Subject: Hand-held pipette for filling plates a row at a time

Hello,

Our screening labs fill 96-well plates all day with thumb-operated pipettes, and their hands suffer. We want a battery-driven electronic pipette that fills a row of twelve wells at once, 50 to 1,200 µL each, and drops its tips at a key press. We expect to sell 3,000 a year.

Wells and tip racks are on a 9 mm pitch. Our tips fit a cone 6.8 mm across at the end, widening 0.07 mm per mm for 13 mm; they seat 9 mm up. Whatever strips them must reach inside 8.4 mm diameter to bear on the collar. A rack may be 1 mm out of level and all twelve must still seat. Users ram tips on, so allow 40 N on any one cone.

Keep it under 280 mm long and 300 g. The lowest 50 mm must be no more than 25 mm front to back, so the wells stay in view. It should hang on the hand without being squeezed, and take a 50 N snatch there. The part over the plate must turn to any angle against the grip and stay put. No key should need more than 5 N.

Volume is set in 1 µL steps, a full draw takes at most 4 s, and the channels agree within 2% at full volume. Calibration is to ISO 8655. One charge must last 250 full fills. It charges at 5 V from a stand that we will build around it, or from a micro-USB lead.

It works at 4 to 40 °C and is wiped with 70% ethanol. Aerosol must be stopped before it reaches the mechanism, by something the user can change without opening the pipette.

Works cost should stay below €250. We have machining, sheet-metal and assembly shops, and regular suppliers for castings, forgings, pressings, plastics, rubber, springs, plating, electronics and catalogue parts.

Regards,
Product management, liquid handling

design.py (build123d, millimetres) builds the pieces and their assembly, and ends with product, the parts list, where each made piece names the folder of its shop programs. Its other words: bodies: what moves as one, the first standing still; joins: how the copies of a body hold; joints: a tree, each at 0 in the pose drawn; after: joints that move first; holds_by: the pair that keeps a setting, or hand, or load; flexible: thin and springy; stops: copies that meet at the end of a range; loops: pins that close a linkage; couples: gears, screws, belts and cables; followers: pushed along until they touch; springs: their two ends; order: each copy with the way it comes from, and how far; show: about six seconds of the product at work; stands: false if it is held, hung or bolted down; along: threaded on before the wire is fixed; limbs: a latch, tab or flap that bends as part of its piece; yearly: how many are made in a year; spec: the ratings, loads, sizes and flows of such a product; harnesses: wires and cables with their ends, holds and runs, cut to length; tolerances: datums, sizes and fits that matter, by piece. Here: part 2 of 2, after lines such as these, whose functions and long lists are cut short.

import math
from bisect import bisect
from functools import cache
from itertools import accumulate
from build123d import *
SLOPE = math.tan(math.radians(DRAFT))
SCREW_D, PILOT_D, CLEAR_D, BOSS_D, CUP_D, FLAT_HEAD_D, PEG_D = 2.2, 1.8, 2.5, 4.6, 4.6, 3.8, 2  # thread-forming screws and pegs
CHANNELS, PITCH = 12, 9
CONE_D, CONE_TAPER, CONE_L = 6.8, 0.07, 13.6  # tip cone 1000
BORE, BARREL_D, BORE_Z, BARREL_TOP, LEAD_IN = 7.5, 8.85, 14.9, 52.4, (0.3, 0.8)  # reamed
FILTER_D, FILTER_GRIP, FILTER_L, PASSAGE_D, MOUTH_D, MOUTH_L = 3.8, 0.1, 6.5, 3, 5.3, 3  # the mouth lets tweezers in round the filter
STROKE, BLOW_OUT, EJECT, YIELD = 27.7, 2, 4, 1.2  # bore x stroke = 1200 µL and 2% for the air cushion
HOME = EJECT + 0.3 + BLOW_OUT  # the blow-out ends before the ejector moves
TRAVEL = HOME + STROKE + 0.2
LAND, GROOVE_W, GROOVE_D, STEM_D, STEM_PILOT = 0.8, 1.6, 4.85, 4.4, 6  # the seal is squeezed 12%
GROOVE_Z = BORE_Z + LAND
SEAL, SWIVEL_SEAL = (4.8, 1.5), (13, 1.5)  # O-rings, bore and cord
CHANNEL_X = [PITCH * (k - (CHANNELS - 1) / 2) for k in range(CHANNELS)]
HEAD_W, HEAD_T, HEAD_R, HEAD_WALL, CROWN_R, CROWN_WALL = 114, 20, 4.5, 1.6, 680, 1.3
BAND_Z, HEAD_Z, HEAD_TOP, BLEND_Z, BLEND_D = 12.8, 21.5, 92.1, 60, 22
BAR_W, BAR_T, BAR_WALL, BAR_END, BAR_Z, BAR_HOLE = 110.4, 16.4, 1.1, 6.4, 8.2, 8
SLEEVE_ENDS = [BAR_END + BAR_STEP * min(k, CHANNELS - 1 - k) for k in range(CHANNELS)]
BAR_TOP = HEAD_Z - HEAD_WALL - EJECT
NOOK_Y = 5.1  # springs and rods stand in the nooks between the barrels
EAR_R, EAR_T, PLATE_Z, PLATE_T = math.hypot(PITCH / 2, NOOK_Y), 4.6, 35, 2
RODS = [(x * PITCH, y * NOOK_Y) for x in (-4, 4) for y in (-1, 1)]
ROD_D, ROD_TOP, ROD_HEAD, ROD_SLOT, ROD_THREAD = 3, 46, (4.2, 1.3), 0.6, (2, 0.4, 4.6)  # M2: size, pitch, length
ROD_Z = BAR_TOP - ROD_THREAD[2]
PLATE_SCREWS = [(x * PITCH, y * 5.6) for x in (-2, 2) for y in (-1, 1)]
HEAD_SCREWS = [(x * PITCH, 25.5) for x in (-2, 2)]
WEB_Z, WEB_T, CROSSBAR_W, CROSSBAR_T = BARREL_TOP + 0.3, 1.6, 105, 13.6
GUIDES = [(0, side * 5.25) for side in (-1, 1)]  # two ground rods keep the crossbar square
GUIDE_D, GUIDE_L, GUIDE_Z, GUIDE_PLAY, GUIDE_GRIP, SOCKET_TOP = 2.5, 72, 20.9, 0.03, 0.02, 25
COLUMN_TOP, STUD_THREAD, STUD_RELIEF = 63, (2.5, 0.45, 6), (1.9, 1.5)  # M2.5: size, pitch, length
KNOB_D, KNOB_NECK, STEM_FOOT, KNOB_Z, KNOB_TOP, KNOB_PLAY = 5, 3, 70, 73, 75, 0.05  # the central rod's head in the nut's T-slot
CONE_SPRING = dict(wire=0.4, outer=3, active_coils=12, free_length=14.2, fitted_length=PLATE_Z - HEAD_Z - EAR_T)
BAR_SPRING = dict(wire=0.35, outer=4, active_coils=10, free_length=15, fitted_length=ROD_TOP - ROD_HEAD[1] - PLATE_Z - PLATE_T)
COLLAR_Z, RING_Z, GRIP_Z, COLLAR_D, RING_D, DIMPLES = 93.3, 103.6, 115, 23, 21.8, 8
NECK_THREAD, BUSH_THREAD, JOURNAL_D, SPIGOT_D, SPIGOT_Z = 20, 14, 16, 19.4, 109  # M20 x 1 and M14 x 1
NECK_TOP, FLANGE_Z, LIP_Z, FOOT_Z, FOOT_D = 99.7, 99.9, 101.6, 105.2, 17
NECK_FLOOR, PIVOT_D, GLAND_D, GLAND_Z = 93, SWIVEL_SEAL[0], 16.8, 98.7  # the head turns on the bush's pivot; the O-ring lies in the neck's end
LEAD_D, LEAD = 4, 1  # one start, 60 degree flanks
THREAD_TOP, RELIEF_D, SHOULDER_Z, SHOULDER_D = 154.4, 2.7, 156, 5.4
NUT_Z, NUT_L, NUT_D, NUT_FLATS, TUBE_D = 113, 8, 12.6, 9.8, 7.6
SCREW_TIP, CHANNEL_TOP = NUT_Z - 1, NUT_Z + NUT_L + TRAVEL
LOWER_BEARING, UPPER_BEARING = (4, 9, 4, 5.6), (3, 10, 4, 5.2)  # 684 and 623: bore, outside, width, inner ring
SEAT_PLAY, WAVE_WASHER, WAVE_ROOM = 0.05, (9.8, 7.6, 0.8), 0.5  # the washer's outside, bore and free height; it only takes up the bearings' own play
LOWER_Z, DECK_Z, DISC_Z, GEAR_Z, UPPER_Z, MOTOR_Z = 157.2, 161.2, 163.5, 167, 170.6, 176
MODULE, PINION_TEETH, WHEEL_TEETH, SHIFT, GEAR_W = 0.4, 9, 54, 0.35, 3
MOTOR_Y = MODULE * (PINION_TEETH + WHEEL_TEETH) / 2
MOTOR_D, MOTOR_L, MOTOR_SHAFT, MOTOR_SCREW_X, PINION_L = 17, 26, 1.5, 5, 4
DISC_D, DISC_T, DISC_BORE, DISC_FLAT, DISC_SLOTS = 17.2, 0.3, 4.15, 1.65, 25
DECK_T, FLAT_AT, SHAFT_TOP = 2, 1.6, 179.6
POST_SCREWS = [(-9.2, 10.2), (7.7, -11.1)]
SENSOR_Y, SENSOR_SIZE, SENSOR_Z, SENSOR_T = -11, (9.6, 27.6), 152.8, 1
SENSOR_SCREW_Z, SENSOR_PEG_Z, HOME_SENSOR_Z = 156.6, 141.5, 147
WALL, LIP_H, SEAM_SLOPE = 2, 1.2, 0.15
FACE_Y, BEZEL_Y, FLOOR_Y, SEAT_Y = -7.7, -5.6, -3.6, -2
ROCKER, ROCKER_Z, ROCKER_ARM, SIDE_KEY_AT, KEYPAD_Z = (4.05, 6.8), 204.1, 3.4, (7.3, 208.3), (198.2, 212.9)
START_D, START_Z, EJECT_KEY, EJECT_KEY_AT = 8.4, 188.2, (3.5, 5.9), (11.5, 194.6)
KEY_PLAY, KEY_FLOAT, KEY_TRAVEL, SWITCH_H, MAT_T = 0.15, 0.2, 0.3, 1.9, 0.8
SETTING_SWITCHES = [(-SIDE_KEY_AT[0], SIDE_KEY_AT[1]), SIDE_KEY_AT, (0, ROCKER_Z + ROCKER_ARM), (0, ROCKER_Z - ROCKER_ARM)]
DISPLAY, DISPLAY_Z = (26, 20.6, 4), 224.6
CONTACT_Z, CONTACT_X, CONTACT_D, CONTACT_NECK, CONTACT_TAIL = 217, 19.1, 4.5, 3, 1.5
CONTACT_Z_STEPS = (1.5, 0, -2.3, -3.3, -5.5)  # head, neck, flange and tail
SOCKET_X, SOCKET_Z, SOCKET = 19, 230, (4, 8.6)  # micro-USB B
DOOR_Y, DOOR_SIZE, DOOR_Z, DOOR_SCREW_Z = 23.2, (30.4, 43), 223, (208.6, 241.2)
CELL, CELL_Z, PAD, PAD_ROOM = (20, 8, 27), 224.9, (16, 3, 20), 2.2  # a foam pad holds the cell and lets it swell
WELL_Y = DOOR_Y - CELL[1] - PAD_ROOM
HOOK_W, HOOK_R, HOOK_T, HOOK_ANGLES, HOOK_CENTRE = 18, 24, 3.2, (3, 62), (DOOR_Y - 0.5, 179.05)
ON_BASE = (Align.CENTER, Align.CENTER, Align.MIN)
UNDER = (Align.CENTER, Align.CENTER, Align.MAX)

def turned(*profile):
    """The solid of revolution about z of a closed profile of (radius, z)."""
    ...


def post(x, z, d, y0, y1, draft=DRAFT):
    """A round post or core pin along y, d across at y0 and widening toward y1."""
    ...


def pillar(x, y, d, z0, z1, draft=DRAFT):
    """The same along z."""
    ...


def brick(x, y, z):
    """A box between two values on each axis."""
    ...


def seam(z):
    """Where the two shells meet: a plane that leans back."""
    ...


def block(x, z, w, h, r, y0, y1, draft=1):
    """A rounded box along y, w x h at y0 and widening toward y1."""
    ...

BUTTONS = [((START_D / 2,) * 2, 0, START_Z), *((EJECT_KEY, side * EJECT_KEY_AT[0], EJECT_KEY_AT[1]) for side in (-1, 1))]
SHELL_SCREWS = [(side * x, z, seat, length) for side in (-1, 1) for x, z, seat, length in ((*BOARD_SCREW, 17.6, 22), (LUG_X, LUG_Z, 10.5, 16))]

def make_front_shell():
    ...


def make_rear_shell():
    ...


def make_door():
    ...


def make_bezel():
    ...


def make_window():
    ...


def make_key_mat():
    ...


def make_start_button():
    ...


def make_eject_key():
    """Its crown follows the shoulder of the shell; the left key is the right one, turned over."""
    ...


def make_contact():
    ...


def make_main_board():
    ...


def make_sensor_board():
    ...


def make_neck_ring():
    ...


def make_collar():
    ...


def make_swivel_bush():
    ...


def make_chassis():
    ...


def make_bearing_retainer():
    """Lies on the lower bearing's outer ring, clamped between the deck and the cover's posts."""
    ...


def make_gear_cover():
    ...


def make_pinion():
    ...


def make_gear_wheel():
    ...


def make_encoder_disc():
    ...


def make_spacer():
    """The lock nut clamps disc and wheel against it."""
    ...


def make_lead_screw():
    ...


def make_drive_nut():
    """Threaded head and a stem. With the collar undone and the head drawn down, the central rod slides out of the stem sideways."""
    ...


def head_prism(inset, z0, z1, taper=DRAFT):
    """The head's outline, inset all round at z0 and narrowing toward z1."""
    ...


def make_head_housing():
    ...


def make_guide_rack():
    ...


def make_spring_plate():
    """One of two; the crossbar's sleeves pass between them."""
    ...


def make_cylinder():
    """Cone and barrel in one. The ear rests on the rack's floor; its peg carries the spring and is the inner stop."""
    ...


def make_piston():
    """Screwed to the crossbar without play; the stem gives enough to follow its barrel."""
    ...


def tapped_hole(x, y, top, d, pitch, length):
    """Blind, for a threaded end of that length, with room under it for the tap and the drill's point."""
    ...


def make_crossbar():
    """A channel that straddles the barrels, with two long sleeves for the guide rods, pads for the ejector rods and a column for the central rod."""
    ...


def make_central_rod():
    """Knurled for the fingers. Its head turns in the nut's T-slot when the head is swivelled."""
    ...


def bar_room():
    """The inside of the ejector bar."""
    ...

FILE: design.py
def make_ejector_bar():
    with BuildPart() as bar:
        add(head_prism((HEAD_W - BAR_W) / 2, BAR_TOP, BAR_Z))
        fillet(bar.faces().sort_by(Axis.Z)[0].edges(), 0.6)
        add(bar_room(), mode=Mode.SUBTRACT)
        add([pillar(x, y, 4.2, BAR_TOP, BAR_Z + 0.5) for x, y in RODS])
        for x, end in zip(CHANNEL_X, SLEEVE_ENDS):
            with Locations((x, 0, end)):
                Cone(BAR_HOLE / 2 + 1, BAR_HOLE / 2 + 1.2, BAR_Z - end, align=ON_BASE)
        add([pillar(x, 0, BAR_HOLE, BAR_END, BAR_Z + 1.2) for x in CHANNEL_X], mode=Mode.SUBTRACT)
        add([tapped_hole(x, y, BAR_TOP, *ROD_THREAD) for x, y in RODS], mode=Mode.SUBTRACT)
        add(bar_window(), mode=Mode.SUBTRACT)
    return bar.part


def bar_window():
    """The slot in the bar's front wall."""
    return brick((RODS[0][0] - 3, RODS[0][0] + 3), (-HEAD_T, -BAR_T / 2 + BAR_WALL + 0.15), (BAND_Z - 2.1, BAND_Z + 0.3))


def rod_profile(end):
    """The ejector rod, with a threaded end of that diameter."""
    shank, head, under = ROD_D / 2, ROD_HEAD[0] / 2, ROD_TOP - ROD_HEAD[1]
    return [(0, ROD_Z), (end / 2 - 0.2, ROD_Z), (end / 2, ROD_Z + 0.3), (end / 2, BAR_TOP), (shank, BAR_TOP), (shank, under),
            (head, under), (head, ROD_TOP - 0.25), (head - 0.25, ROD_TOP), (0, ROD_TOP)]


def make_ejector_rod():
    """A long shoulder screw: undone, it frees the ejector bar."""
    with BuildPart() as rod:
        add(turned(*rod_profile(ROD_THREAD[0])))
        with Locations((0, 0, ROD_TOP)):
            Box(2 * ROD_D, ROD_SLOT, ROD_SLOT, align=UNDER, mode=Mode.SUBTRACT)
    return rod.part


def tube(outer, inner, length):
    with BuildPart() as ring:
        Cylinder(outer / 2, length, align=ON_BASE)
        if inner:
            Cylinder(inner / 2, length, align=ON_BASE, mode=Mode.SUBTRACT)
    return ring.part


def make_cone_spring():
    return tube(CONE_SPRING["outer"], CONE_SPRING["outer"] - 2 * CONE_SPRING["wire"], CONE_SPRING["fitted_length"])


def make_ejector_spring():
    return tube(BAR_SPRING["outer"], BAR_SPRING["outer"] - 2 * BAR_SPRING["wire"], BAR_SPRING["fitted_length"])


# ---------------------------------------------------------------- bought parts

def pan_screw(d, length, head, high, point):
    with BuildPart() as screw:
        add(turned((0, -length), (max(d / 2 - point / 2, 0.2), -length), (d / 2, point - length), (d / 2, 0), (head / 2, 0), (head / 2, 0.55 * high), (head / 3, high), (0, high)))
        for angle in (0, 90):
            with Locations((0, 0, high)):
                Box(head / 2, 0.5, 1.6, rotation=(0, 0, angle), mode=Mode.SUBTRACT)
    return screw.part


def tapping_screw(length):
    return pan_screw(SCREW_D, length, 4.2, 1.8, 1.76)


def flat_screw(length=6.5):
    with BuildPart() as screw:
        add(turned((0, -length), (0.6, -length), (SCREW_D / 2, 0.8 - length), (SCREW_D / 2, (SCREW_D - FLAT_HEAD_D) / 2), (FLAT_HEAD_D / 2, 0), (0, 0)))
        for angle in (0, 90):
            Box(2, 0.5, 1.2, rotation=(0, 0, angle), mode=Mode.SUBTRACT)
    return screw.part


def lock_nut():
    with BuildPart() as nut:
        with BuildSketch():
            RegularPolygon(2.75, 6, major_radius=False)
        extrude(amount=2.4)
        Cylinder(2.6, 4, align=ON_BASE)
        Cylinder(1.5, 4, align=ON_BASE, mode=Mode.SUBTRACT)
    return nut.part


def guide_rod():
    with BuildPart() as rod:
        Cylinder(GUIDE_D / 2, GUIDE_L, align=ON_BASE)
        chamfer(rod.edges().filter_by(GeomType.CIRCLE), 0.3)
    return rod.part


def o_ring(bore, cord):
    return Solid.make_torus((bore + cord) / 2, cord / 2)


def motor_body():
    with BuildPart() as motor:
        Cylinder(MOTOR_D / 2, MOTOR_L, align=ON_BASE)
        Cylinder(3, 1, align=UNDER)
        with Locations((-MOTOR_SCREW_X, 0, MOTOR_L), (MOTOR_SCREW_X, 0, MOTOR_L)):
            Box(1.5, 0.4, 2, align=ON_BASE)
        with Locations((-MOTOR_SCREW_X, 0), (MOTOR_SCREW_X, 0)):
            Cylinder(1, 3, align=ON_BASE, mode=Mode.SUBTRACT)
        with Locations((0, 0, -1)):
            Cylinder(MOTOR_SHAFT / 2 + 0.03, 21, align=ON_BASE, mode=Mode.SUBTRACT)
    return motor.part


def motor_shaft():
    """Its end is knurled for the pinion."""
    plain, knurl = MOTOR_SHAFT / 2, MOTOR_SHAFT / 2 + 0.07
    return turned((0, -10), (knurl, -10), (knurl, -5), (plain, -5), (plain, 20), (0, 20))


def light_gate():
    """Stands on the sensor board at y = 0, astride the encoder disc."""
    with BuildPart() as gate:
        add(brick((-2, 2), (0, 4.6), (-2.2, 2.2)))
        add(brick((-2, 2), (1.6, 4.6), (-1, 1)), mode=Mode.SUBTRACT)
    return gate.part


def switch_base():
    with BuildPart() as base:
        add(brick((-1.4, 1.4), (0, -1.3), (-2.1, 2.1)))
        add(post(0, 0, 1.7, -1.3, -0.8 + KEY_TRAVEL, 0), mode=Mode.SUBTRACT)
    return base.part


def display_frame():
    w, h, t = DISPLAY
    with BuildPart() as frame:
        add(block(0, 0, w, h, 0.8, 0, -t, 0))
        add(brick((2.4 - w / 2, w / 2 - 2.4), (-t, 2 - t), (0.8 - h / 2, h / 2 - 3.2)), mode=Mode.SUBTRACT)
    return frame.part


def display_glass():
    w, h, t = DISPLAY
    return brick((2.4 - w / 2, w / 2 - 2.4), (0.3 - t, 2 - t), (0.8 - h / 2, h / 2 - 3.2))


def socket():
    """Lies along x with its mouth at x = 0.5; the rim of the shells sits in its groove."""
    thick, wide = (size / 2 for size in SOCKET)
    with BuildPart() as jack:
        add([brick(x, (-thick - rim, thick + rim), (-wide - rim, wide + rim)) for x, rim in (((0.5, -6), 0), ((0, 0.5), 0.6), ((-3, -3.8), 0.6))])
        add(brick((0.5, -3.5), (-0.925, 0.925), (-3.45, 3.45)), mode=Mode.SUBTRACT)  # micro-USB B: 6.9 x 1.85
        add(brick((-0.8, -3.5), (0, 0.6), (-2.5, 2.5)))
    return jack.part


def cell():
    return block(0, 0, CELL[0], CELL[2], 1, 0, CELL[1], 0)


# ---------------------------------------------------------------- assembly

HOOK_REST = Vector(*HOOK_CENTRE) + Vector(0, HOOK_R).rotate(Axis.Z, -HOOK_ANGLES[1])
REACH = HOOK_REST - Vector(HEAD_T / 2 - 0.1, BAND_Z + 0.3)
TILT = math.degrees(math.atan2(REACH.X, REACH.Y) + math.asin(HOOK_T / 2 / REACH.length))
POSE = Rot(TILT - 90, 0, 0) * Pos(0, 0.1 - HEAD_T / 2, -BAND_Z - 0.3)
FROM_BEHIND, FROM_FRONT, FROM_BELOW = Rot(-90, 0, 0), Rot(90, 0, 0), Rot(180, 0, 0)
EAR_TURNS = [-math.degrees(math.atan2(NOOK_Y, PITCH / 2)) + 180 * (k % 2) for k in range(CHANNELS)]
EARS = [(x + way * PITCH / 2, -way * NOOK_Y) for x, way in zip(CHANNEL_X, (1, -1) * 6)]
SWITCHES = SETTING_SWITCHES + [(x, z) for _, x, z in BUTTONS]

if __name__ == "__main__":
    cylinder, piston, seal, plug = make_cylinder(), make_piston(), o_ring(*SEAL), tube(FILTER_D + FILTER_GRIP, 0, FILTER_L)
    cone_spring, rod, rod_spring, eject_key, contact = make_cone_spring(), make_ejector_rod(), make_ejector_spring(), make_eject_key(), make_contact()
    short_screw, board_screw, grip_screw, cover_screw = tapping_screw(6.5), tapping_screw(22), tapping_screw(16), flat_screw()
    post_screw, spring_plate, guide = tapping_screw(9.5), make_spring_plate(), guide_rod()
    motor_screw, switch, plunger = pan_screw(2, 4, 4, 1.6, 0.3), switch_base(), post(0, 0, 1.6, -0.8, -SWITCH_H, 0)
    assembly = Compound(children=[
        make_front_shell(),  # Front shell-1
        make_rear_shell(),  # Rear shell-1
        make_door(),  # Battery door-1
        make_bezel(),  # Bezel-1
        make_window(),  # Window-1
        make_key_mat(),  # Key mat-1
        Pos(0, 0, START_Z) * make_start_button(),  # Start button-1
        *[Pos(x, 0, z) * Rot(0, 180 * (x < 0), 0) * eject_key for _, x, z in BUTTONS[1:]],  # Eject key
        *[Pos(side * CONTACT_X, seam(CONTACT_Z), CONTACT_Z) * Rot(0, side * 90, 0) * contact for side in (-1, 1)],  # Charging contact
        Pos(SOCKET_X, seam(SOCKET_Z), SOCKET_Z) * socket(),  # Socket-1
        Pos(0, WELL_Y, CELL_Z) * cell(),  # Cell-1
        block(0, CELL_Z, PAD[0], PAD[2], 1, DOOR_Y, DOOR_Y - PAD[1], 0),  # Cell pad-1
        FROM_BEHIND * Rot(0, 0, 180) * make_main_board(),  # Main board-1
        Pos(0, 0, DISPLAY_Z) * display_frame(),  # Display frame-1
        Pos(0, 0, DISPLAY_Z) * display_glass(),  # Display-1
        *[Pos(x, 0, z) * switch for x, z in SWITCHES],  # Switch
        *[Pos(x, 0, z) * plunger for x, z in SWITCHES],  # Switch plunger
        *[Pos(x, seat, z) * FROM_BEHIND * board_screw for x, z, seat, _ in SHELL_SCREWS[::2]],  # Upper shell screw
        *[Pos(x, seat, z) * FROM_BEHIND * grip_screw for x, z, seat, _ in SHELL_SCREWS[1::2]],  # Lower shell screw
        *[Pos(0, DOOR_Y + WALL, z) * FROM_BEHIND * cover_screw for z in DOOR_SCREW_Z],  # Door screw
        make_chassis(),  # Chassis-1
        make_gear_cover(),  # Gear cover-1
        *[Pos(x, y, DECK_Z - DECK_T) * FROM_BELOW * post_screw for x, y in POST_SCREWS],  # Cover screw
        Pos(0, 0, DECK_Z) * make_bearing_retainer(),  # Bearing retainer-1
        Pos(0, MOTOR_Y, MOTOR_Z) * motor_body(),  # Motor-1
        Pos(0, MOTOR_Y, MOTOR_Z) * motor_shaft(),  # Motor shaft-1
        *[Pos(side * MOTOR_SCREW_X, MOTOR_Y, MOTOR_Z - DECK_T) * FROM_BELOW * motor_screw for side in (-1, 1)],  # Motor screw
        Pos(0, MOTOR_Y, GEAR_Z - 0.5) * Rot(0, 0, -90) * make_pinion(),  # Pinion-1
        make_gear_wheel(),  # Gear wheel-1
        Pos(0, 0, DISC_Z) * make_encoder_disc(),  # Encoder disc-1
        Pos(0, 0, DECK_Z) * make_spacer(),  # Spacer-1
        make_lead_screw(),  # Lead screw-1
        Pos(0, 0, UPPER_Z + UPPER_BEARING[2]) * lock_nut(),  # Lock nut-1
        Pos(0, 0, LOWER_Z) * tube(LOWER_BEARING[1], LOWER_BEARING[3] + 0.1, LOWER_BEARING[2]),  # Lower bearing outer-1
        Pos(0, 0, LOWER_Z) * tube(LOWER_BEARING[3], LOWER_BEARING[0], LOWER_BEARING[2]),  # Lower bearing inner-1
        Pos(0, 0, UPPER_Z) * tube(UPPER_BEARING[1], UPPER_BEARING[3] + 0.1, UPPER_BEARING[2]),  # Upper bearing outer-1
        Pos(0, 0, UPPER_Z) * tube(UPPER_BEARING[3], UPPER_BEARING[0], UPPER_BEARING[2]),  # Upper bearing inner-1
        Pos(0, 0, UPPER_Z + UPPER_BEARING[2] + (WAVE_ROOM - WAVE_WASHER[2]) / 2) * tube(*WAVE_WASHER),  # Wave washer-1
        make_drive_nut(),  # Drive nut-1
        Pos(0, SENSOR_Y, 0) * FROM_FRONT * make_sensor_board(),  # Sensor board-1
        Pos(0, SENSOR_Y, DISC_Z + DISC_T / 2) * light_gate(),  # Light gate-1
        Pos(0, SENSOR_Y - SENSOR_T, SENSOR_SCREW_Z) * FROM_FRONT * short_screw,  # Sensor screw-1
        make_neck_ring(),  # Neck ring-1
        Rot(0, 0, 9) * make_collar(),  # Collar-1
        make_swivel_bush(),  # Swivel bush-1
        Pos(0, 0, (GLAND_Z + FLANGE_Z) / 2) * o_ring(*SWIVEL_SEAL),  # Swivel ring-1
        make_head_housing(),  # Head housing-1
        make_guide_rack(),  # Guide rack-1
        *[Rot(0, 0, turn) * spring_plate for turn in (180, 0)],  # Spring plate
        *[Pos(x, y, GUIDE_Z) * guide for x, y in GUIDES],  # Guide rod
        *[Pos(x, y, PLATE_Z + PLATE_T) * short_screw for x, y in PLATE_SCREWS],  # Plate screw
        *[Pos(x, HEAD_T / 2 - (z - HEAD_Z) * SLOPE, z) * FROM_BEHIND * cover_screw for x, z in HEAD_SCREWS],  # Head screw
        *[Pos(x, 0) * Rot(0, 0, turn) * cylinder for x, turn in zip(CHANNEL_X, EAR_TURNS)],  # Cylinder
        *[Pos(x, y, HEAD_Z + EAR_T) * cone_spring for x, y in EARS],  # Cone spring
        *[Pos(x, 0) * plug for x in CHANNEL_X],  # Filter
        *[Pos(x, 0) * piston for x in CHANNEL_X],  # Piston
        *[Pos(x, 0, GROOVE_Z + GROOVE_W / 2) * seal for x in CHANNEL_X],  # Piston seal
        *[Pos(x, 0, WEB_Z + WEB_T) * cover_screw for x in CHANNEL_X],  # Piston screw
        make_crossbar(),  # Crossbar-1
        make_central_rod(),  # Central rod-1
        make_ejector_bar(),  # Ejector bar-1
        *[Pos(x, y) * rod for x, y in RODS],  # Ejector rod
        *[Pos(x, y, PLATE_Z + PLATE_T) * rod_spring for x, y in RODS],  # Ejector spring
    ])
    assembly.location = POSE


def at(x, y, z):
    return list((POSE * Pos(x, y, z)).position)


def way(x, y, z):
    return list(Vector(x, y, z).rotate(Axis.X, TILT - 90))


def copies(name, count):
    return [f"{name}-{k + 1}" for k in range(count)]


def made(name, material, finish, **more):
    return {name: {"folder": name.lower().replace(" ", "_"), "material": material, "finish": finish, **more}}


def thread(male, d, pitch, z0, z1, x=0, y=0):
    return {"male": male, "d": d, "pitch": pitch, "from": [x, y, z0], "to": [x, y, z1]}


def put(names, source=None, travel=20, **more):
    names = [names] if isinstance(names, str) else names
    return {"put": names, **({"from": way(*source), "travel": travel} if source else {}), **more}


WHITE, BLACK = "#e9e8f0 plastic", "#16151c plastic"
UP, DOWN, FRONT, BACK = (0, 0, 1), (0, 0, -1), (0, -1, 0), (0, 1, 0)
AXIS = {"at": at(0, 0, NUT_Z), "axis": way(*UP)}
RATIO = WHEEL_TEETH / PINION_TEETH
PER_MM = 360 * RATIO / LEAD  # degrees of the motor
MOTOR = {"bought": "coreless DC motor 17 x 26, 3.7 V 2 W, 5000 rpm, 12 N mm stall, knurled shaft, suppression capacitor", "material": "steel", "finish": "nickel steel"}
SWITCH = {"bought": "SMD tactile switch 4.2 x 2.8, 2 N, 0.3 mm travel", "material": "PA6"}
LCD = {"bought": "segment LCD module 26 x 20.6 with I2C driver, 3 V", "grams": 2}
FLAT_SCREW = {"bought": "countersunk thread-forming screw ST2.2 x 6.5, ISO 7050 A2", "material": "stainless steel 304", "finish": "stainless steel", "threads": [thread(True, SCREW_D, -0.8, -0.8, -6.5)]}
KEYS = {name: k + 1 for k, name in enumerate(("select", "enter", "up", "down", "start", "left eject", "right eject"))}
CAPS = {"start": "Start button-1", "left eject": "Eject key-1", "right eject": "Eject key-2"}
SIDE_KEY_TURN, ROCKER_TURN = (math.degrees(KEY_TRAVEL / arm) for arm in (SIDE_KEY_AT[1] - KEYPAD_Z[0], ROCKER_ARM))
CONES = range(1, CHANNELS + 1)
TAG_Z, TAIL_X = MOTOR_Z + MOTOR_L + 2, CONTACT_X + CONTACT_Z_STEPS[-1] + 0.7  # where leads are soldered on
KEY_CURVE = [[0, 0], [0.2, 2], [0.25, 1.2], [KEY_TRAVEL, 3]]

product = {
    "name": "Electronic 12-channel pipette, 50-1200 µL",
    "yearly": 3000,
    "pieces": {
        **made("Front shell", "PC-ABS", WHITE),
        **made("Rear shell", "PC-ABS", WHITE),
        **made("Battery door", "PC-ABS", WHITE),
        **made("Bezel", "PC-ABS", "#2a4aae plastic"),
        **made("Window", "PC", "clear"),
        **made("Key mat", "silicone", "#5ab8f5 plastic"),
        **made("Start button", "PC-ABS", "#2c3e62 plastic"),
        **made("Eject key", "PC-ABS", WHITE),
        **made("Charging contact", "brass C360", "gold"),
        **made("Main board", "FR4", "green"),
        **made("Sensor board", "FR4", "green"),
        **made("Chassis", "PBT-GF30", BLACK, threads=[thread(False, BUSH_THREAD, 1, FOOT_Z, NUT_Z + 0.5)]),
        **made("Gear cover", "PBT-GF30", BLACK),
        **made("Bearing retainer", "stainless steel 304", "stainless steel"),
        **made("Pinion", "brass C360", "brass"),
        **made("Gear wheel", "acetal (POM)", "white plastic"),
        **made("Encoder disc", "stainless steel 304", "stainless steel"),
        **made("Spacer", "brass C360", "brass"),
        **made("Lead screw", "stainless steel 303", "stainless steel", threads=[thread(True, LEAD_D, LEAD, SCREW_TIP, THREAD_TOP), thread(True, UPPER_BEARING[0], 0.5, SHAFT_TOP, UPPER_Z + 3.4)]),
        **made("Drive nut", "acetal (POM)", "white plastic", threads=[thread(False, LEAD_D, LEAD, NUT_Z + NUT_L, NUT_Z)]),
        **made("Neck ring", "PC-ABS", WHITE),
        **made("Collar", "PC-ABS", WHITE, threads=[thread(False, NECK_THREAD, 1, COLLAR_Z, LIP_Z)]),
        **made("Swivel bush", "PA6", "white plastic", threads=[thread(True, BUSH_THREAD, 1, NUT_Z, RING_Z)]),
        **made("Head housing", "PC-ABS", WHITE, threads=[thread(True, NECK_THREAD, 1, NECK_TOP, COLLAR_Z)]),
        **made("Guide rack", "PBT-GF30", "#26262c plastic"),
        **made("Spring plate", "PBT-GF30", BLACK),
        **made("Cylinder", "PVDF", BLACK),
        **made("Cone spring", "stainless steel 304", "stainless steel"),
        **made("Piston", "PEI", "#c8923a plastic"),
        **made("Crossbar", "PPS-GF40", "#b9a27c plastic", threads=[thread(False, *STUD_THREAD[:2], COLUMN_TOP, COLUMN_TOP - STUD_THREAD[2] - 0.6)]),
        **made("Central rod", "stainless steel 303", "stainless steel", threads=[thread(True, *STUD_THREAD[:2], COLUMN_TOP - STUD_THREAD[2], COLUMN_TOP - STUD_RELIEF[1])]),
        **made("Ejector bar", "PBT-GF30", "#7f8cab plastic", threads=[thread(False, *ROD_THREAD[:2], BAR_TOP, ROD_Z - 0.6, x, y) for x, y in RODS]),
        **made("Ejector rod", "stainless steel 304", "stainless steel", threads=[thread(True, *ROD_THREAD[:2], ROD_Z, BAR_TOP - ROD_THREAD[1])]),
        **made("Ejector spring", "stainless steel 304", "stainless steel"),
        "Socket": {"bought": "panel socket, micro-USB B, two solder tags, 5 V 1 A", "material": "PBT-GF30", "finish": BLACK, "grams": 0.6},
        "Cell": {"bought": "lithium polymer cell 802025, 3.7 V 400 mAh, with protection circuit and thermistor", "finish": "aluminium", "grams": 8},
        "Cell pad": {"bought": "self-adhesive foam pad 16 x 20 x 3", "material": "foam", "finish": BLACK},
        "Display frame": {**LCD, "material": "PC", "finish": "#38393d plastic"},
        "Display": {**LCD, "material": "glass", "finish": "#43544f plastic"},
        "Switch": {**SWITCH, "finish": "stainless steel"},
        "Switch plunger": {**SWITCH, "finish": BLACK},
        "Light gate": {"bought": "two-channel SMD slotted optical sensor, 2 mm gap", "material": "PPS-GF40", "finish": BLACK, "grams": 0.1},
        "Motor": {**MOTOR, "grams": 26, "threads": [thread(False, 2, 0.4, 0, 3, side * MOTOR_SCREW_X) for side in (-1, 1)]},
        "Motor shaft": {**MOTOR, "grams": 0.4},
        "Lower bearing outer": {"bought": "BEARING 684"},
        "Lower bearing inner": {"bought": "BEARING 684"},
        "Upper bearing outer": {"bought": "BEARING 623"},
        "Upper bearing inner": {"bought": "BEARING 623"},
        "Wave washer": {"bought": "bearing preload wave washer 9.8 x 7.6, strip 0.15, 25 N at 0.5", "material": "spring steel", "finish": "steel", "flexible": True, "grams": 0.04},
        "Lock nut": {"bought": "ISO10511 M3"},
        "Motor screw": {"bought": "ISO7045 M2x4"},
        "Upper shell screw": {"bought": "TAPPING 2.2x22", "finish": "stainless steel"},
        "Lower shell screw": {"bought": "TAPPING 2.2x16", "finish": "stainless steel"},
        "Cover screw": {"bought": "TAPPING 2.2x9.5", "finish": "stainless steel"},
        **{name: {"bought": "TAPPING 2.2x6.5", "finish": "stainless steel"} for name in ("Sensor screw", "Plate screw")},
        **{name: FLAT_SCREW for name in ("Door screw", "Head screw", "Piston screw")},
        "Guide rod": {"bought": "hardened and ground stainless shaft 2.5 h6 x 72", "material": "stainless steel 420", "finish": "stainless steel"},
        "Piston seal": {"bought": "ORING 4.8x1.5", "material": "rubber EPDM"},  # 50 Shore A, greased
        "Swivel ring": {"bought": "ORING 13x1.5", "material": "rubber EPDM"},
        "Filter": {"bought": "porous polyethylene cone filter 3.9 x 6.5", "material": "HDPE", "finish": "white plastic", "grams": 0.04},
    },
    "bodies": {
        "handle": ["Front shell-1"],
        "rotor": ["Motor shaft-1", "Pinion-1"],
        "screw": ["Lead screw-1", "Gear wheel-1", "Encoder disc-1", "Spacer-1", "Lock nut-1", "Lower bearing inner-1", "Upper bearing inner-1"],
        "nut": ["Drive nut-1"],
        "head": ["Head housing-1", "Collar-1", "Guide rack-1", *copies("Spring plate", 2), *copies("Guide rod", 2), *copies("Plate screw", 4), *copies("Head screw", 2)],
        "pistons": ["Crossbar-1", "Central rod-1", *copies("Piston", CHANNELS), *copies("Piston seal", CHANNELS), *copies("Piston screw", CHANNELS)],
        "ejector": ["Ejector bar-1", *copies("Ejector rod", 4)],
        **{f"cone {k}": [f"Cylinder-{k}", f"Filter-{k}"] for k in CONES},
        **{f"{name} key": [f"Switch plunger-{k}", *([CAPS[name]] if name in CAPS else [])] for name, k in KEYS.items()},  # a cap floats between shell and plunger
    },
    "joins": [
        ["Bezel-1", "Front shell-1", "glue"], ["Window-1", "Bezel-1", "glue"],
        ["Display frame-1", "Main board-1", "solder"], ["Light gate-1", "Sensor board-1", "solder"],
        *[[switch, "Main board-1", "solder"] for switch in copies("Switch", len(SWITCHES))],
        ["Pinion-1", "Motor shaft-1", "press"],
        ["Cell pad-1", "Battery door-1", "glue"], ["Display frame-1", "Main board-1", "glue"],  # adhesive tape
        ["Swivel bush-1", "Chassis-1", "glue"], *[[screw, "Motor-1", "glue"] for screw in copies("Motor screw", 2)],  # thread lock that a tool can undo
        *[[rod, "Guide rack-1", "press"] for rod in copies("Guide rod", 2)],
        *[[f"Filter-{k}", f"Cylinder-{k}", "press"] for k in CONES],
    ],
    "joints": [
        {"name": "motor", "type": "hinge", "on": "handle", "moves": "rotor", "at": at(0, MOTOR_Y, MOTOR_Z), "axis": way(*UP), "range": [0, TRAVEL * PER_MM]},
        {"name": "lead screw", "type": "hinge", "on": "handle", "moves": "screw", **AXIS},
        {"name": "feed", "type": "slide", "on": "handle", "moves": "nut", **AXIS, "range": [0, TRAVEL]},
        {"name": "swivel", "type": "hinge", "on": "handle", "moves": "head", **AXIS, "holds_by": ["Swivel ring-1", "Head housing-1"]},
        {"name": "stroke", "type": "slide", "on": "head", "moves": "pistons", **AXIS, "range": [0, TRAVEL]},
        {"name": "ejector", "type": "slide", "on": "head", "moves": "ejector", **AXIS, "range": [0, EJECT]},
        *[{"name": f"yield {k}", "type": "slide", "on": "head", "moves": f"cone {k}", "at": at(x, 0, HEAD_Z), "axis": way(*UP), "range": [0, YIELD], "after": {"motor": HOME * PER_MM}} for k, x in zip(CONES, CHANNEL_X)],
        *[{"name": name, "type": "slide", "on": "handle", "moves": f"{name} key", "at": at(x, SEAT_Y, z), "axis": way(*BACK), "range": [0, KEY_TRAVEL]} for name, (x, z) in zip(KEYS, SWITCHES)],
    ],
    "couples": [
        {"follows": "lead screw", "drive": "motor", "ratio": -1 / RATIO, "between": ["Gear wheel-1", "Pinion-1"]},
        {"follows": "feed", "drive": "lead screw", "ratio": -LEAD / 360, "between": ["Drive nut-1", "Lead screw-1"]},
    ],
    "loops": [{"between": ["nut", "pistons"], "at": at(0, 0, (STEM_FOOT + KNOB_Z) / 2), "type": "ball"}],  # the T-slot only pushes and pulls; the guide rods keep the crossbar square
    "followers": [
        {"joint": "ejector", "between": ["Ejector rod-1", "Crossbar-1"], "toward": 1},
        *[{"joint": name, "between": [f"Switch plunger-{k}", "Key mat-1"], "toward": -1} for name, k in KEYS.items() if name not in CAPS],
    ],
    "stops": [
        {"joint": "feed", "at": 0, "between": ["Drive nut-1", "Swivel bush-1"]},
        {"joint": "feed", "at": TRAVEL, "between": ["Drive nut-1", "Chassis-1"]},
        {"joint": "ejector", "at": EJECT, "between": ["Ejector bar-1", "Guide rack-1"]},
        *[{"joint": f"yield {k}", "at": end, "between": [f"Cylinder-{k}", stop]} for k, x in zip(CONES, CHANNEL_X) for end, stop in ((0, "Guide rack-1"), (YIELD, f"Spring plate-{1 + (x > 0)}"))],
        *[{"joint": name, "at": KEY_TRAVEL, "between": [f"Switch plunger-{k}", f"Switch-{k}"]} for name, k in KEYS.items()],
    ],
    "limbs": [
        *[{"name": name, "of": "Key mat-1", "box": [[min(side * 4.2, side * 11.3), -9, KEYPAD_Z[0]], [max(side * 4.2, side * 11.3), 0, KEYPAD_Z[1]]],
           "at": at(side * SIDE_KEY_AT[0], BEZEL_Y, KEYPAD_Z[0]), "axis": way(-1, 0, 0), "range": [0, SIDE_KEY_TURN]} for name, side in (("select pad", -1), ("enter pad", 1))],
        {"name": "rocker", "of": "Key mat-1", "box": [[-ROCKER[0], -9, ROCKER_Z - ROCKER[1]], [ROCKER[0], 0, ROCKER_Z + ROCKER[1]]],
         "at": at(0, BEZEL_Y, ROCKER_Z), "axis": way(-1, 0, 0), "range": [-ROCKER_TURN, ROCKER_TURN]},
    ],
    "springs": [
        *[{"copy": f"Cone spring-{k}", "from": [f"cone {k}", at(x, y, HEAD_Z + EAR_T)], "to": ["head", at(x, y, PLATE_Z)]} for k, (x, y) in zip(CONES, EARS)],
        *[{"copy": spring, "from": ["head", at(x, y, PLATE_Z + PLATE_T)], "to": ["ejector", at(x, y, ROD_TOP - ROD_HEAD[1])]} for spring, (x, y) in zip(copies("Ejector spring", 4), RODS)],
    ],
    "stands": False,
    "tolerances": {
        "Cylinder": {"features": [{"at": [0, 0, PLATE_Z], "d": BORE, "size": "H7", "ra": 0.4}, {"at": [0, 0, FILTER_L - 1], "d": FILTER_D, "size": "JS11"}]},
        "Crossbar": {"features": [{"at": [x, y, WEB_Z], "d": GUIDE_D + GUIDE_PLAY, "size": "H7", "position": 0.05} for x, y in GUIDES]},
        "Piston": {"features": [{"at": [0, 0, GROOVE_Z + GROOVE_W / 2], "d": GROOVE_D, "size": "h9", "ra": 0.8}]},
    },
    "harnesses": [
        {"name": "Sensor lead", "after": "@drive",
         "ends": {"sensors": {"board": "Sensor board-1", "ref": "J1", "after": "Sensor screw-1"}, "main": {"board": "Main board-1", "ref": "J3"}},
         "holds": {"tape": {"by": "tape", "on": "Gear cover-1", "at": at(-6.5, -5, MOTOR_Z + 1), "along": way(*BACK), "after": "Sensor screw-1"}},
         "runs": [["sensors", 29, at(0, -17, 166), at(-3, -16, 174), "tape", 12, "main"]],
         "wires": [[net, f"sensors.{k}", f"main.{k}", f"AWG32 PTFE {colour}", 0.02]
                   for k, (net, colour) in enumerate((("INDEX", "white"), ("ENC_B", "green"), ("ENC_A", "yellow"), ("GND", "black"), ("VSENSE", "red")), 1)]},
        {"name": "Motor lead", "after": "@drive",
         "ends": {"main": {"board": "Main board-1", "ref": "J2"},
                  "motor": {"on": "Motor-1", "by": "solder", "at": at(0, MOTOR_Y, TAG_Z), "out": way(*UP), "pins": {str(k): at(side * MOTOR_SCREW_X, MOTOR_Y, TAG_Z) for k, side in ((1, -1), (2, 1))}}},
         "runs": [["main", 16, "motor"]],
         "wires": [["M1", "main.1", "motor.1", "AWG28 PTFE red", 0.55], ["M2", "main.2", "motor.2", "AWG28 PTFE blue", 0.55]]},
        {"name": "Charging lead", "after": "Socket-1",
         "ends": {"main": {"board": "Main board-1", "ref": "J1"},
                  **{name: {"on": f"Charging contact-{k}", "by": "solder", "at": at(side * TAIL_X, seam(CONTACT_Z) - CONTACT_TAIL / 2, CONTACT_Z), "out": way(*FRONT)} for name, k, side in (("minus", 1, -1), ("plus", 2, 1))},
                  "socket": {"on": "Socket-1", "by": "solder", "at": at(TAIL_X, seam(SOCKET_Z) - 2, SOCKET_Z), "out": way(*FRONT), "row": way(*UP), "pitch": 2}},
         "runs": [["main", 15, "plus"], ["main", 32, "minus"], ["main", 18, "socket"]],
         "wires": [["STAND", "main.1", "plus.1", "AWG30 PTFE red", 0.2], ["GND", "main.2", "minus.1", "AWG30 PTFE black", 0.2],
                   ["GND", "main.3", "socket.1", "AWG30 PTFE black", 0.2], ["JACK", "main.4", "socket.2", "AWG30 PTFE orange", 0.2]]},
        {"name": "Cell lead", "after": "Lower shell screw-1",  # it starts at the cell's end and is taped down its face
         "ends": {"main": {"board": "Main board-1", "ref": "BT1"}, "cell": {"on": "Cell-1", "by": "lead", "at": at(0, WELL_Y, CELL_Z + 6), "out": way(*FRONT), "row": way(1, 0, 0), "pitch": 1}},
         "runs": [["main", 55, at(-6, 9, 221), at(-11, 7, 228), at(-6, 6, 234), at(4, 6.5, 234.5), at(6, 9, 230), "cell"]],
         "wires": [[net, f"main.{k}", f"cell.{k}", f"AWG28 PTFE {colour}", amps] for k, (net, colour, amps) in enumerate((("CELL", "red", 0.6), ("GND", "black", 0.6), ("NTC", "yellow", 0.01)), 1)]},
    ],
    "order": [
        {"group": "cartridge", "steps": [
            put("Guide rack-1"),
            put(copies("Cylinder", CHANNELS)[::2], UP, 40), put(copies("Cylinder", CHANNELS)[1::2], UP, 60),
            put(copies("Cone spring", CHANNELS), UP, 32),
            put(copies("Spring plate", 2), UP), put(copies("Plate screw", 4), UP, 25),
            put("Ejector bar-1", DOWN), put(copies("Ejector spring", 4), UP), put(copies("Ejector rod", 4), UP, 45), put(copies("Guide rod", 2), UP, 35),
            {"group": "pistons", "steps": [
                put("Crossbar-1"),
                put(copies("Piston", CHANNELS), DOWN, 30), put(copies("Piston screw", CHANNELS), UP, 16),
                put(copies("Piston seal", CHANNELS), DOWN, 5)]},
            put("@pistons", UP, 80),
            put("Head housing-1", UP, 75), put(copies("Head screw", 2), BACK, 8), put(copies("Filter", CHANNELS), DOWN, 8)]},
        {"group": "drive", "steps": [
            put("Chassis-1"),
            put(["Lower bearing outer-1", "Lower bearing inner-1"], UP, 6), put("Bearing retainer-1", UP, 6),
            put("Lead screw-1", DOWN, 80),
            put("Spacer-1", UP), put("Encoder disc-1", UP), put("Gear wheel-1", UP),
            put(["Upper bearing outer-1", "Upper bearing inner-1"], UP), put("Lock nut-1", UP), put("Wave washer-1", UP),
            {"group": "gearbox", "steps": [
                put("Gear cover-1"),
                {"group": "motor", "steps": [put(["Motor-1", "Motor shaft-1"]), put("Pinion-1", DOWN, 6)]},
                put("@motor", UP, 12), put(copies("Motor screw", 2), DOWN)]},
            put("@gearbox", UP, 25), put(copies("Cover screw", 2), DOWN, 10),
            put("Drive nut-1", DOWN, 20),  # turning the gear wheel draws it onto the screw
            {"group": "sensors", "steps": [put("Sensor board-1"), put("Light gate-1", BACK, 5)]},
            put("@sensors", FRONT, 10), put("Sensor screw-1", FRONT, 10)]},
        put("Front shell-1"),
        put("Key mat-1", FRONT, 25),
        {"group": "face", "steps": [put("Bezel-1"), put("Window-1", BACK, 5)]},
        put("@face", FRONT, 25),
        put(["Start button-1", *copies("Eject key", 2)], BACK, 35),
        {"group": "panel", "steps": [
            put("Main board-1"),
            put([*copies("Switch", len(SWITCHES)), *copies("Switch plunger", len(SWITCHES))], FRONT, 5),
            put(["Display frame-1", "Display-1"], FRONT, 5)]},
        put("@panel", BACK, 30), put("@drive", BACK, 40), put([*copies("Charging contact", 2), "Socket-1"], BACK, 15),
        put("Rear shell-1", BACK, 30), put([*copies("Upper shell screw", 2), *copies("Lower shell screw", 2)], BACK, 35),
        put("Neck ring-1", DOWN, 55), put("Collar-1", DOWN, 45), put("Swivel bush-1", DOWN, 55), put("Swivel ring-1", DOWN, 40),
        put("Central rod-1", BACK, 20),
        put("@cartridge", DOWN, 45),  # with the pistons drawn up, the central rod is turned in by its knurl; then the collar is screwed down
        {"group": "door", "steps": [put("Battery door-1"), put("Cell pad-1", FRONT, 5)]},
        put("Cell-1", BACK, 15), put("@door", BACK, 10), put(copies("Door screw", 2), BACK, 10),
    ],
    "show": [
        {"move": {"motor": HOME * PER_MM}, "seconds": 0.4},
        {"move": {"start": KEY_TRAVEL}, "seconds": 0.2},
        {"move": {"start": 0, "motor": (HOME + STROKE) * PER_MM}, "seconds": 2.4},
        {"move": {"motor": (HOME - BLOW_OUT) * PER_MM}, "seconds": 2.5},
        {"move": {"right eject": KEY_TRAVEL}, "seconds": 0.2},
        {"move": {"right eject": 0, "motor": 0}, "seconds": 0.5},
        {"move": {"motor": HOME * PER_MM}, "seconds": 0.4},
    ],
    "spec": {
        "size": [HEAD_W, 250, None], "grams": 250, "volts": 3.7, "watts": 2,
        "mates": [["Cylinder-1", "tip cone 1000"], ["Cylinder-1", "pitch 9"]],
        "wetted": ["Cylinder-1", "Filter-1", "Piston-1", "Piston seal-1"], "meets": ["water", "ethanol"], "range_c": [4, 40],  # only the tips hold liquid, and these meet its vapour
        "work": [{"drive": "motor", "by": "motor", "out": "stroke", "travel": TRAVEL, "newtons": 60, "rated": 12}],
        "loads": [{"on": "Cylinder-1", "newtons": 40, "way": way(*UP), "at": at(CHANNEL_X[0], 0, 0)},
                  {"on": "Ejector bar-1", "newtons": 60, "way": way(*UP), "at": at(0, BAR_HOLE / 2 + 0.5, max(SLEEVE_ENDS))},
                  {"on": "Battery door-1", "newtons": 50, "way": way(*UP), "at": at(0, HOOK_REST.X, HOOK_REST.Y)}],
        "acts": [
            {"act": "lift", "mate": "bench", "grip": "Front shell-1", "at": at(0, -17.5, 145), "curve": [[0, 0], [1, 2.3], [100, 2.3]], "source": "worked"},
            {"act": "key press, to choose the mode", "joint": "select pad", "from": 0, "to": SIDE_KEY_TURN, "grip": "Key mat-1", "at": at(-SIDE_KEY_AT[0], FACE_Y - 0.9, SIDE_KEY_AT[1]),
             "hold": "Rear shell-1", "by": ["Switch-1", "the switch's dome"], "curve": [[mm * SIDE_KEY_TURN / KEY_TRAVEL, 1.2 * force] for mm, force in KEY_CURVE], "source": "worked"},
            {"act": "key press, to set the volume", "joint": "rocker", "from": 0, "to": ROCKER_TURN, "grip": "Key mat-1", "at": at(0, FACE_Y - 0.9, ROCKER_Z + ROCKER_ARM),
             "hold": "Rear shell-1", "by": ["Switch-3", "the switch's dome"], "curve": [[mm * ROCKER_TURN / KEY_TRAVEL, 1.2 * force] for mm, force in KEY_CURVE], "source": "worked"},
            {"act": "swivel the head", "joint": "swivel", "from": 0, "to": 90, "grip": "Head housing-1", "at": at(4 * PITCH, -HEAD_T / 2 + 0.5, BLEND_Z), "hold": "Front shell-1",
             "by": [["Swivel ring-1", "Head housing-1"]], "curve": [[0, 0], [2, 120], [5, 100], [90, 100]], "source": "worked"},
            {"act": "tip on", "joint": "yield 6", "from": 0, "to": YIELD, "grip": "Cylinder-6", "at": at(CHANNEL_X[5], -(CONE_D + MOUTH_D) / 4, 0), "hold": "Front shell-1",
             "by": ["Cone spring-6"], "curve": [[0, 5.6], [YIELD, 6.9]], "source": "worked"},  # one cone of the twelve that are loaded together
            *[{"act": f"key press, {job}", "joint": name, "from": 0, "to": KEY_TRAVEL, "grip": CAPS[name], "at": at(x, FACE_Y + y, z), "hold": "Rear shell-1",
               "by": [f"Switch-{KEYS[name]}", "the switch's dome"], "curve": KEY_CURVE, "source": "worked"}
              for name, (_, x, z), (job, y) in zip(CAPS, BUTTONS, (("to draw or dispense", -1.5), ("to shed the tips, left", 0.8), ("to shed the tips, right", 0.8)))],
        ],
    },
}
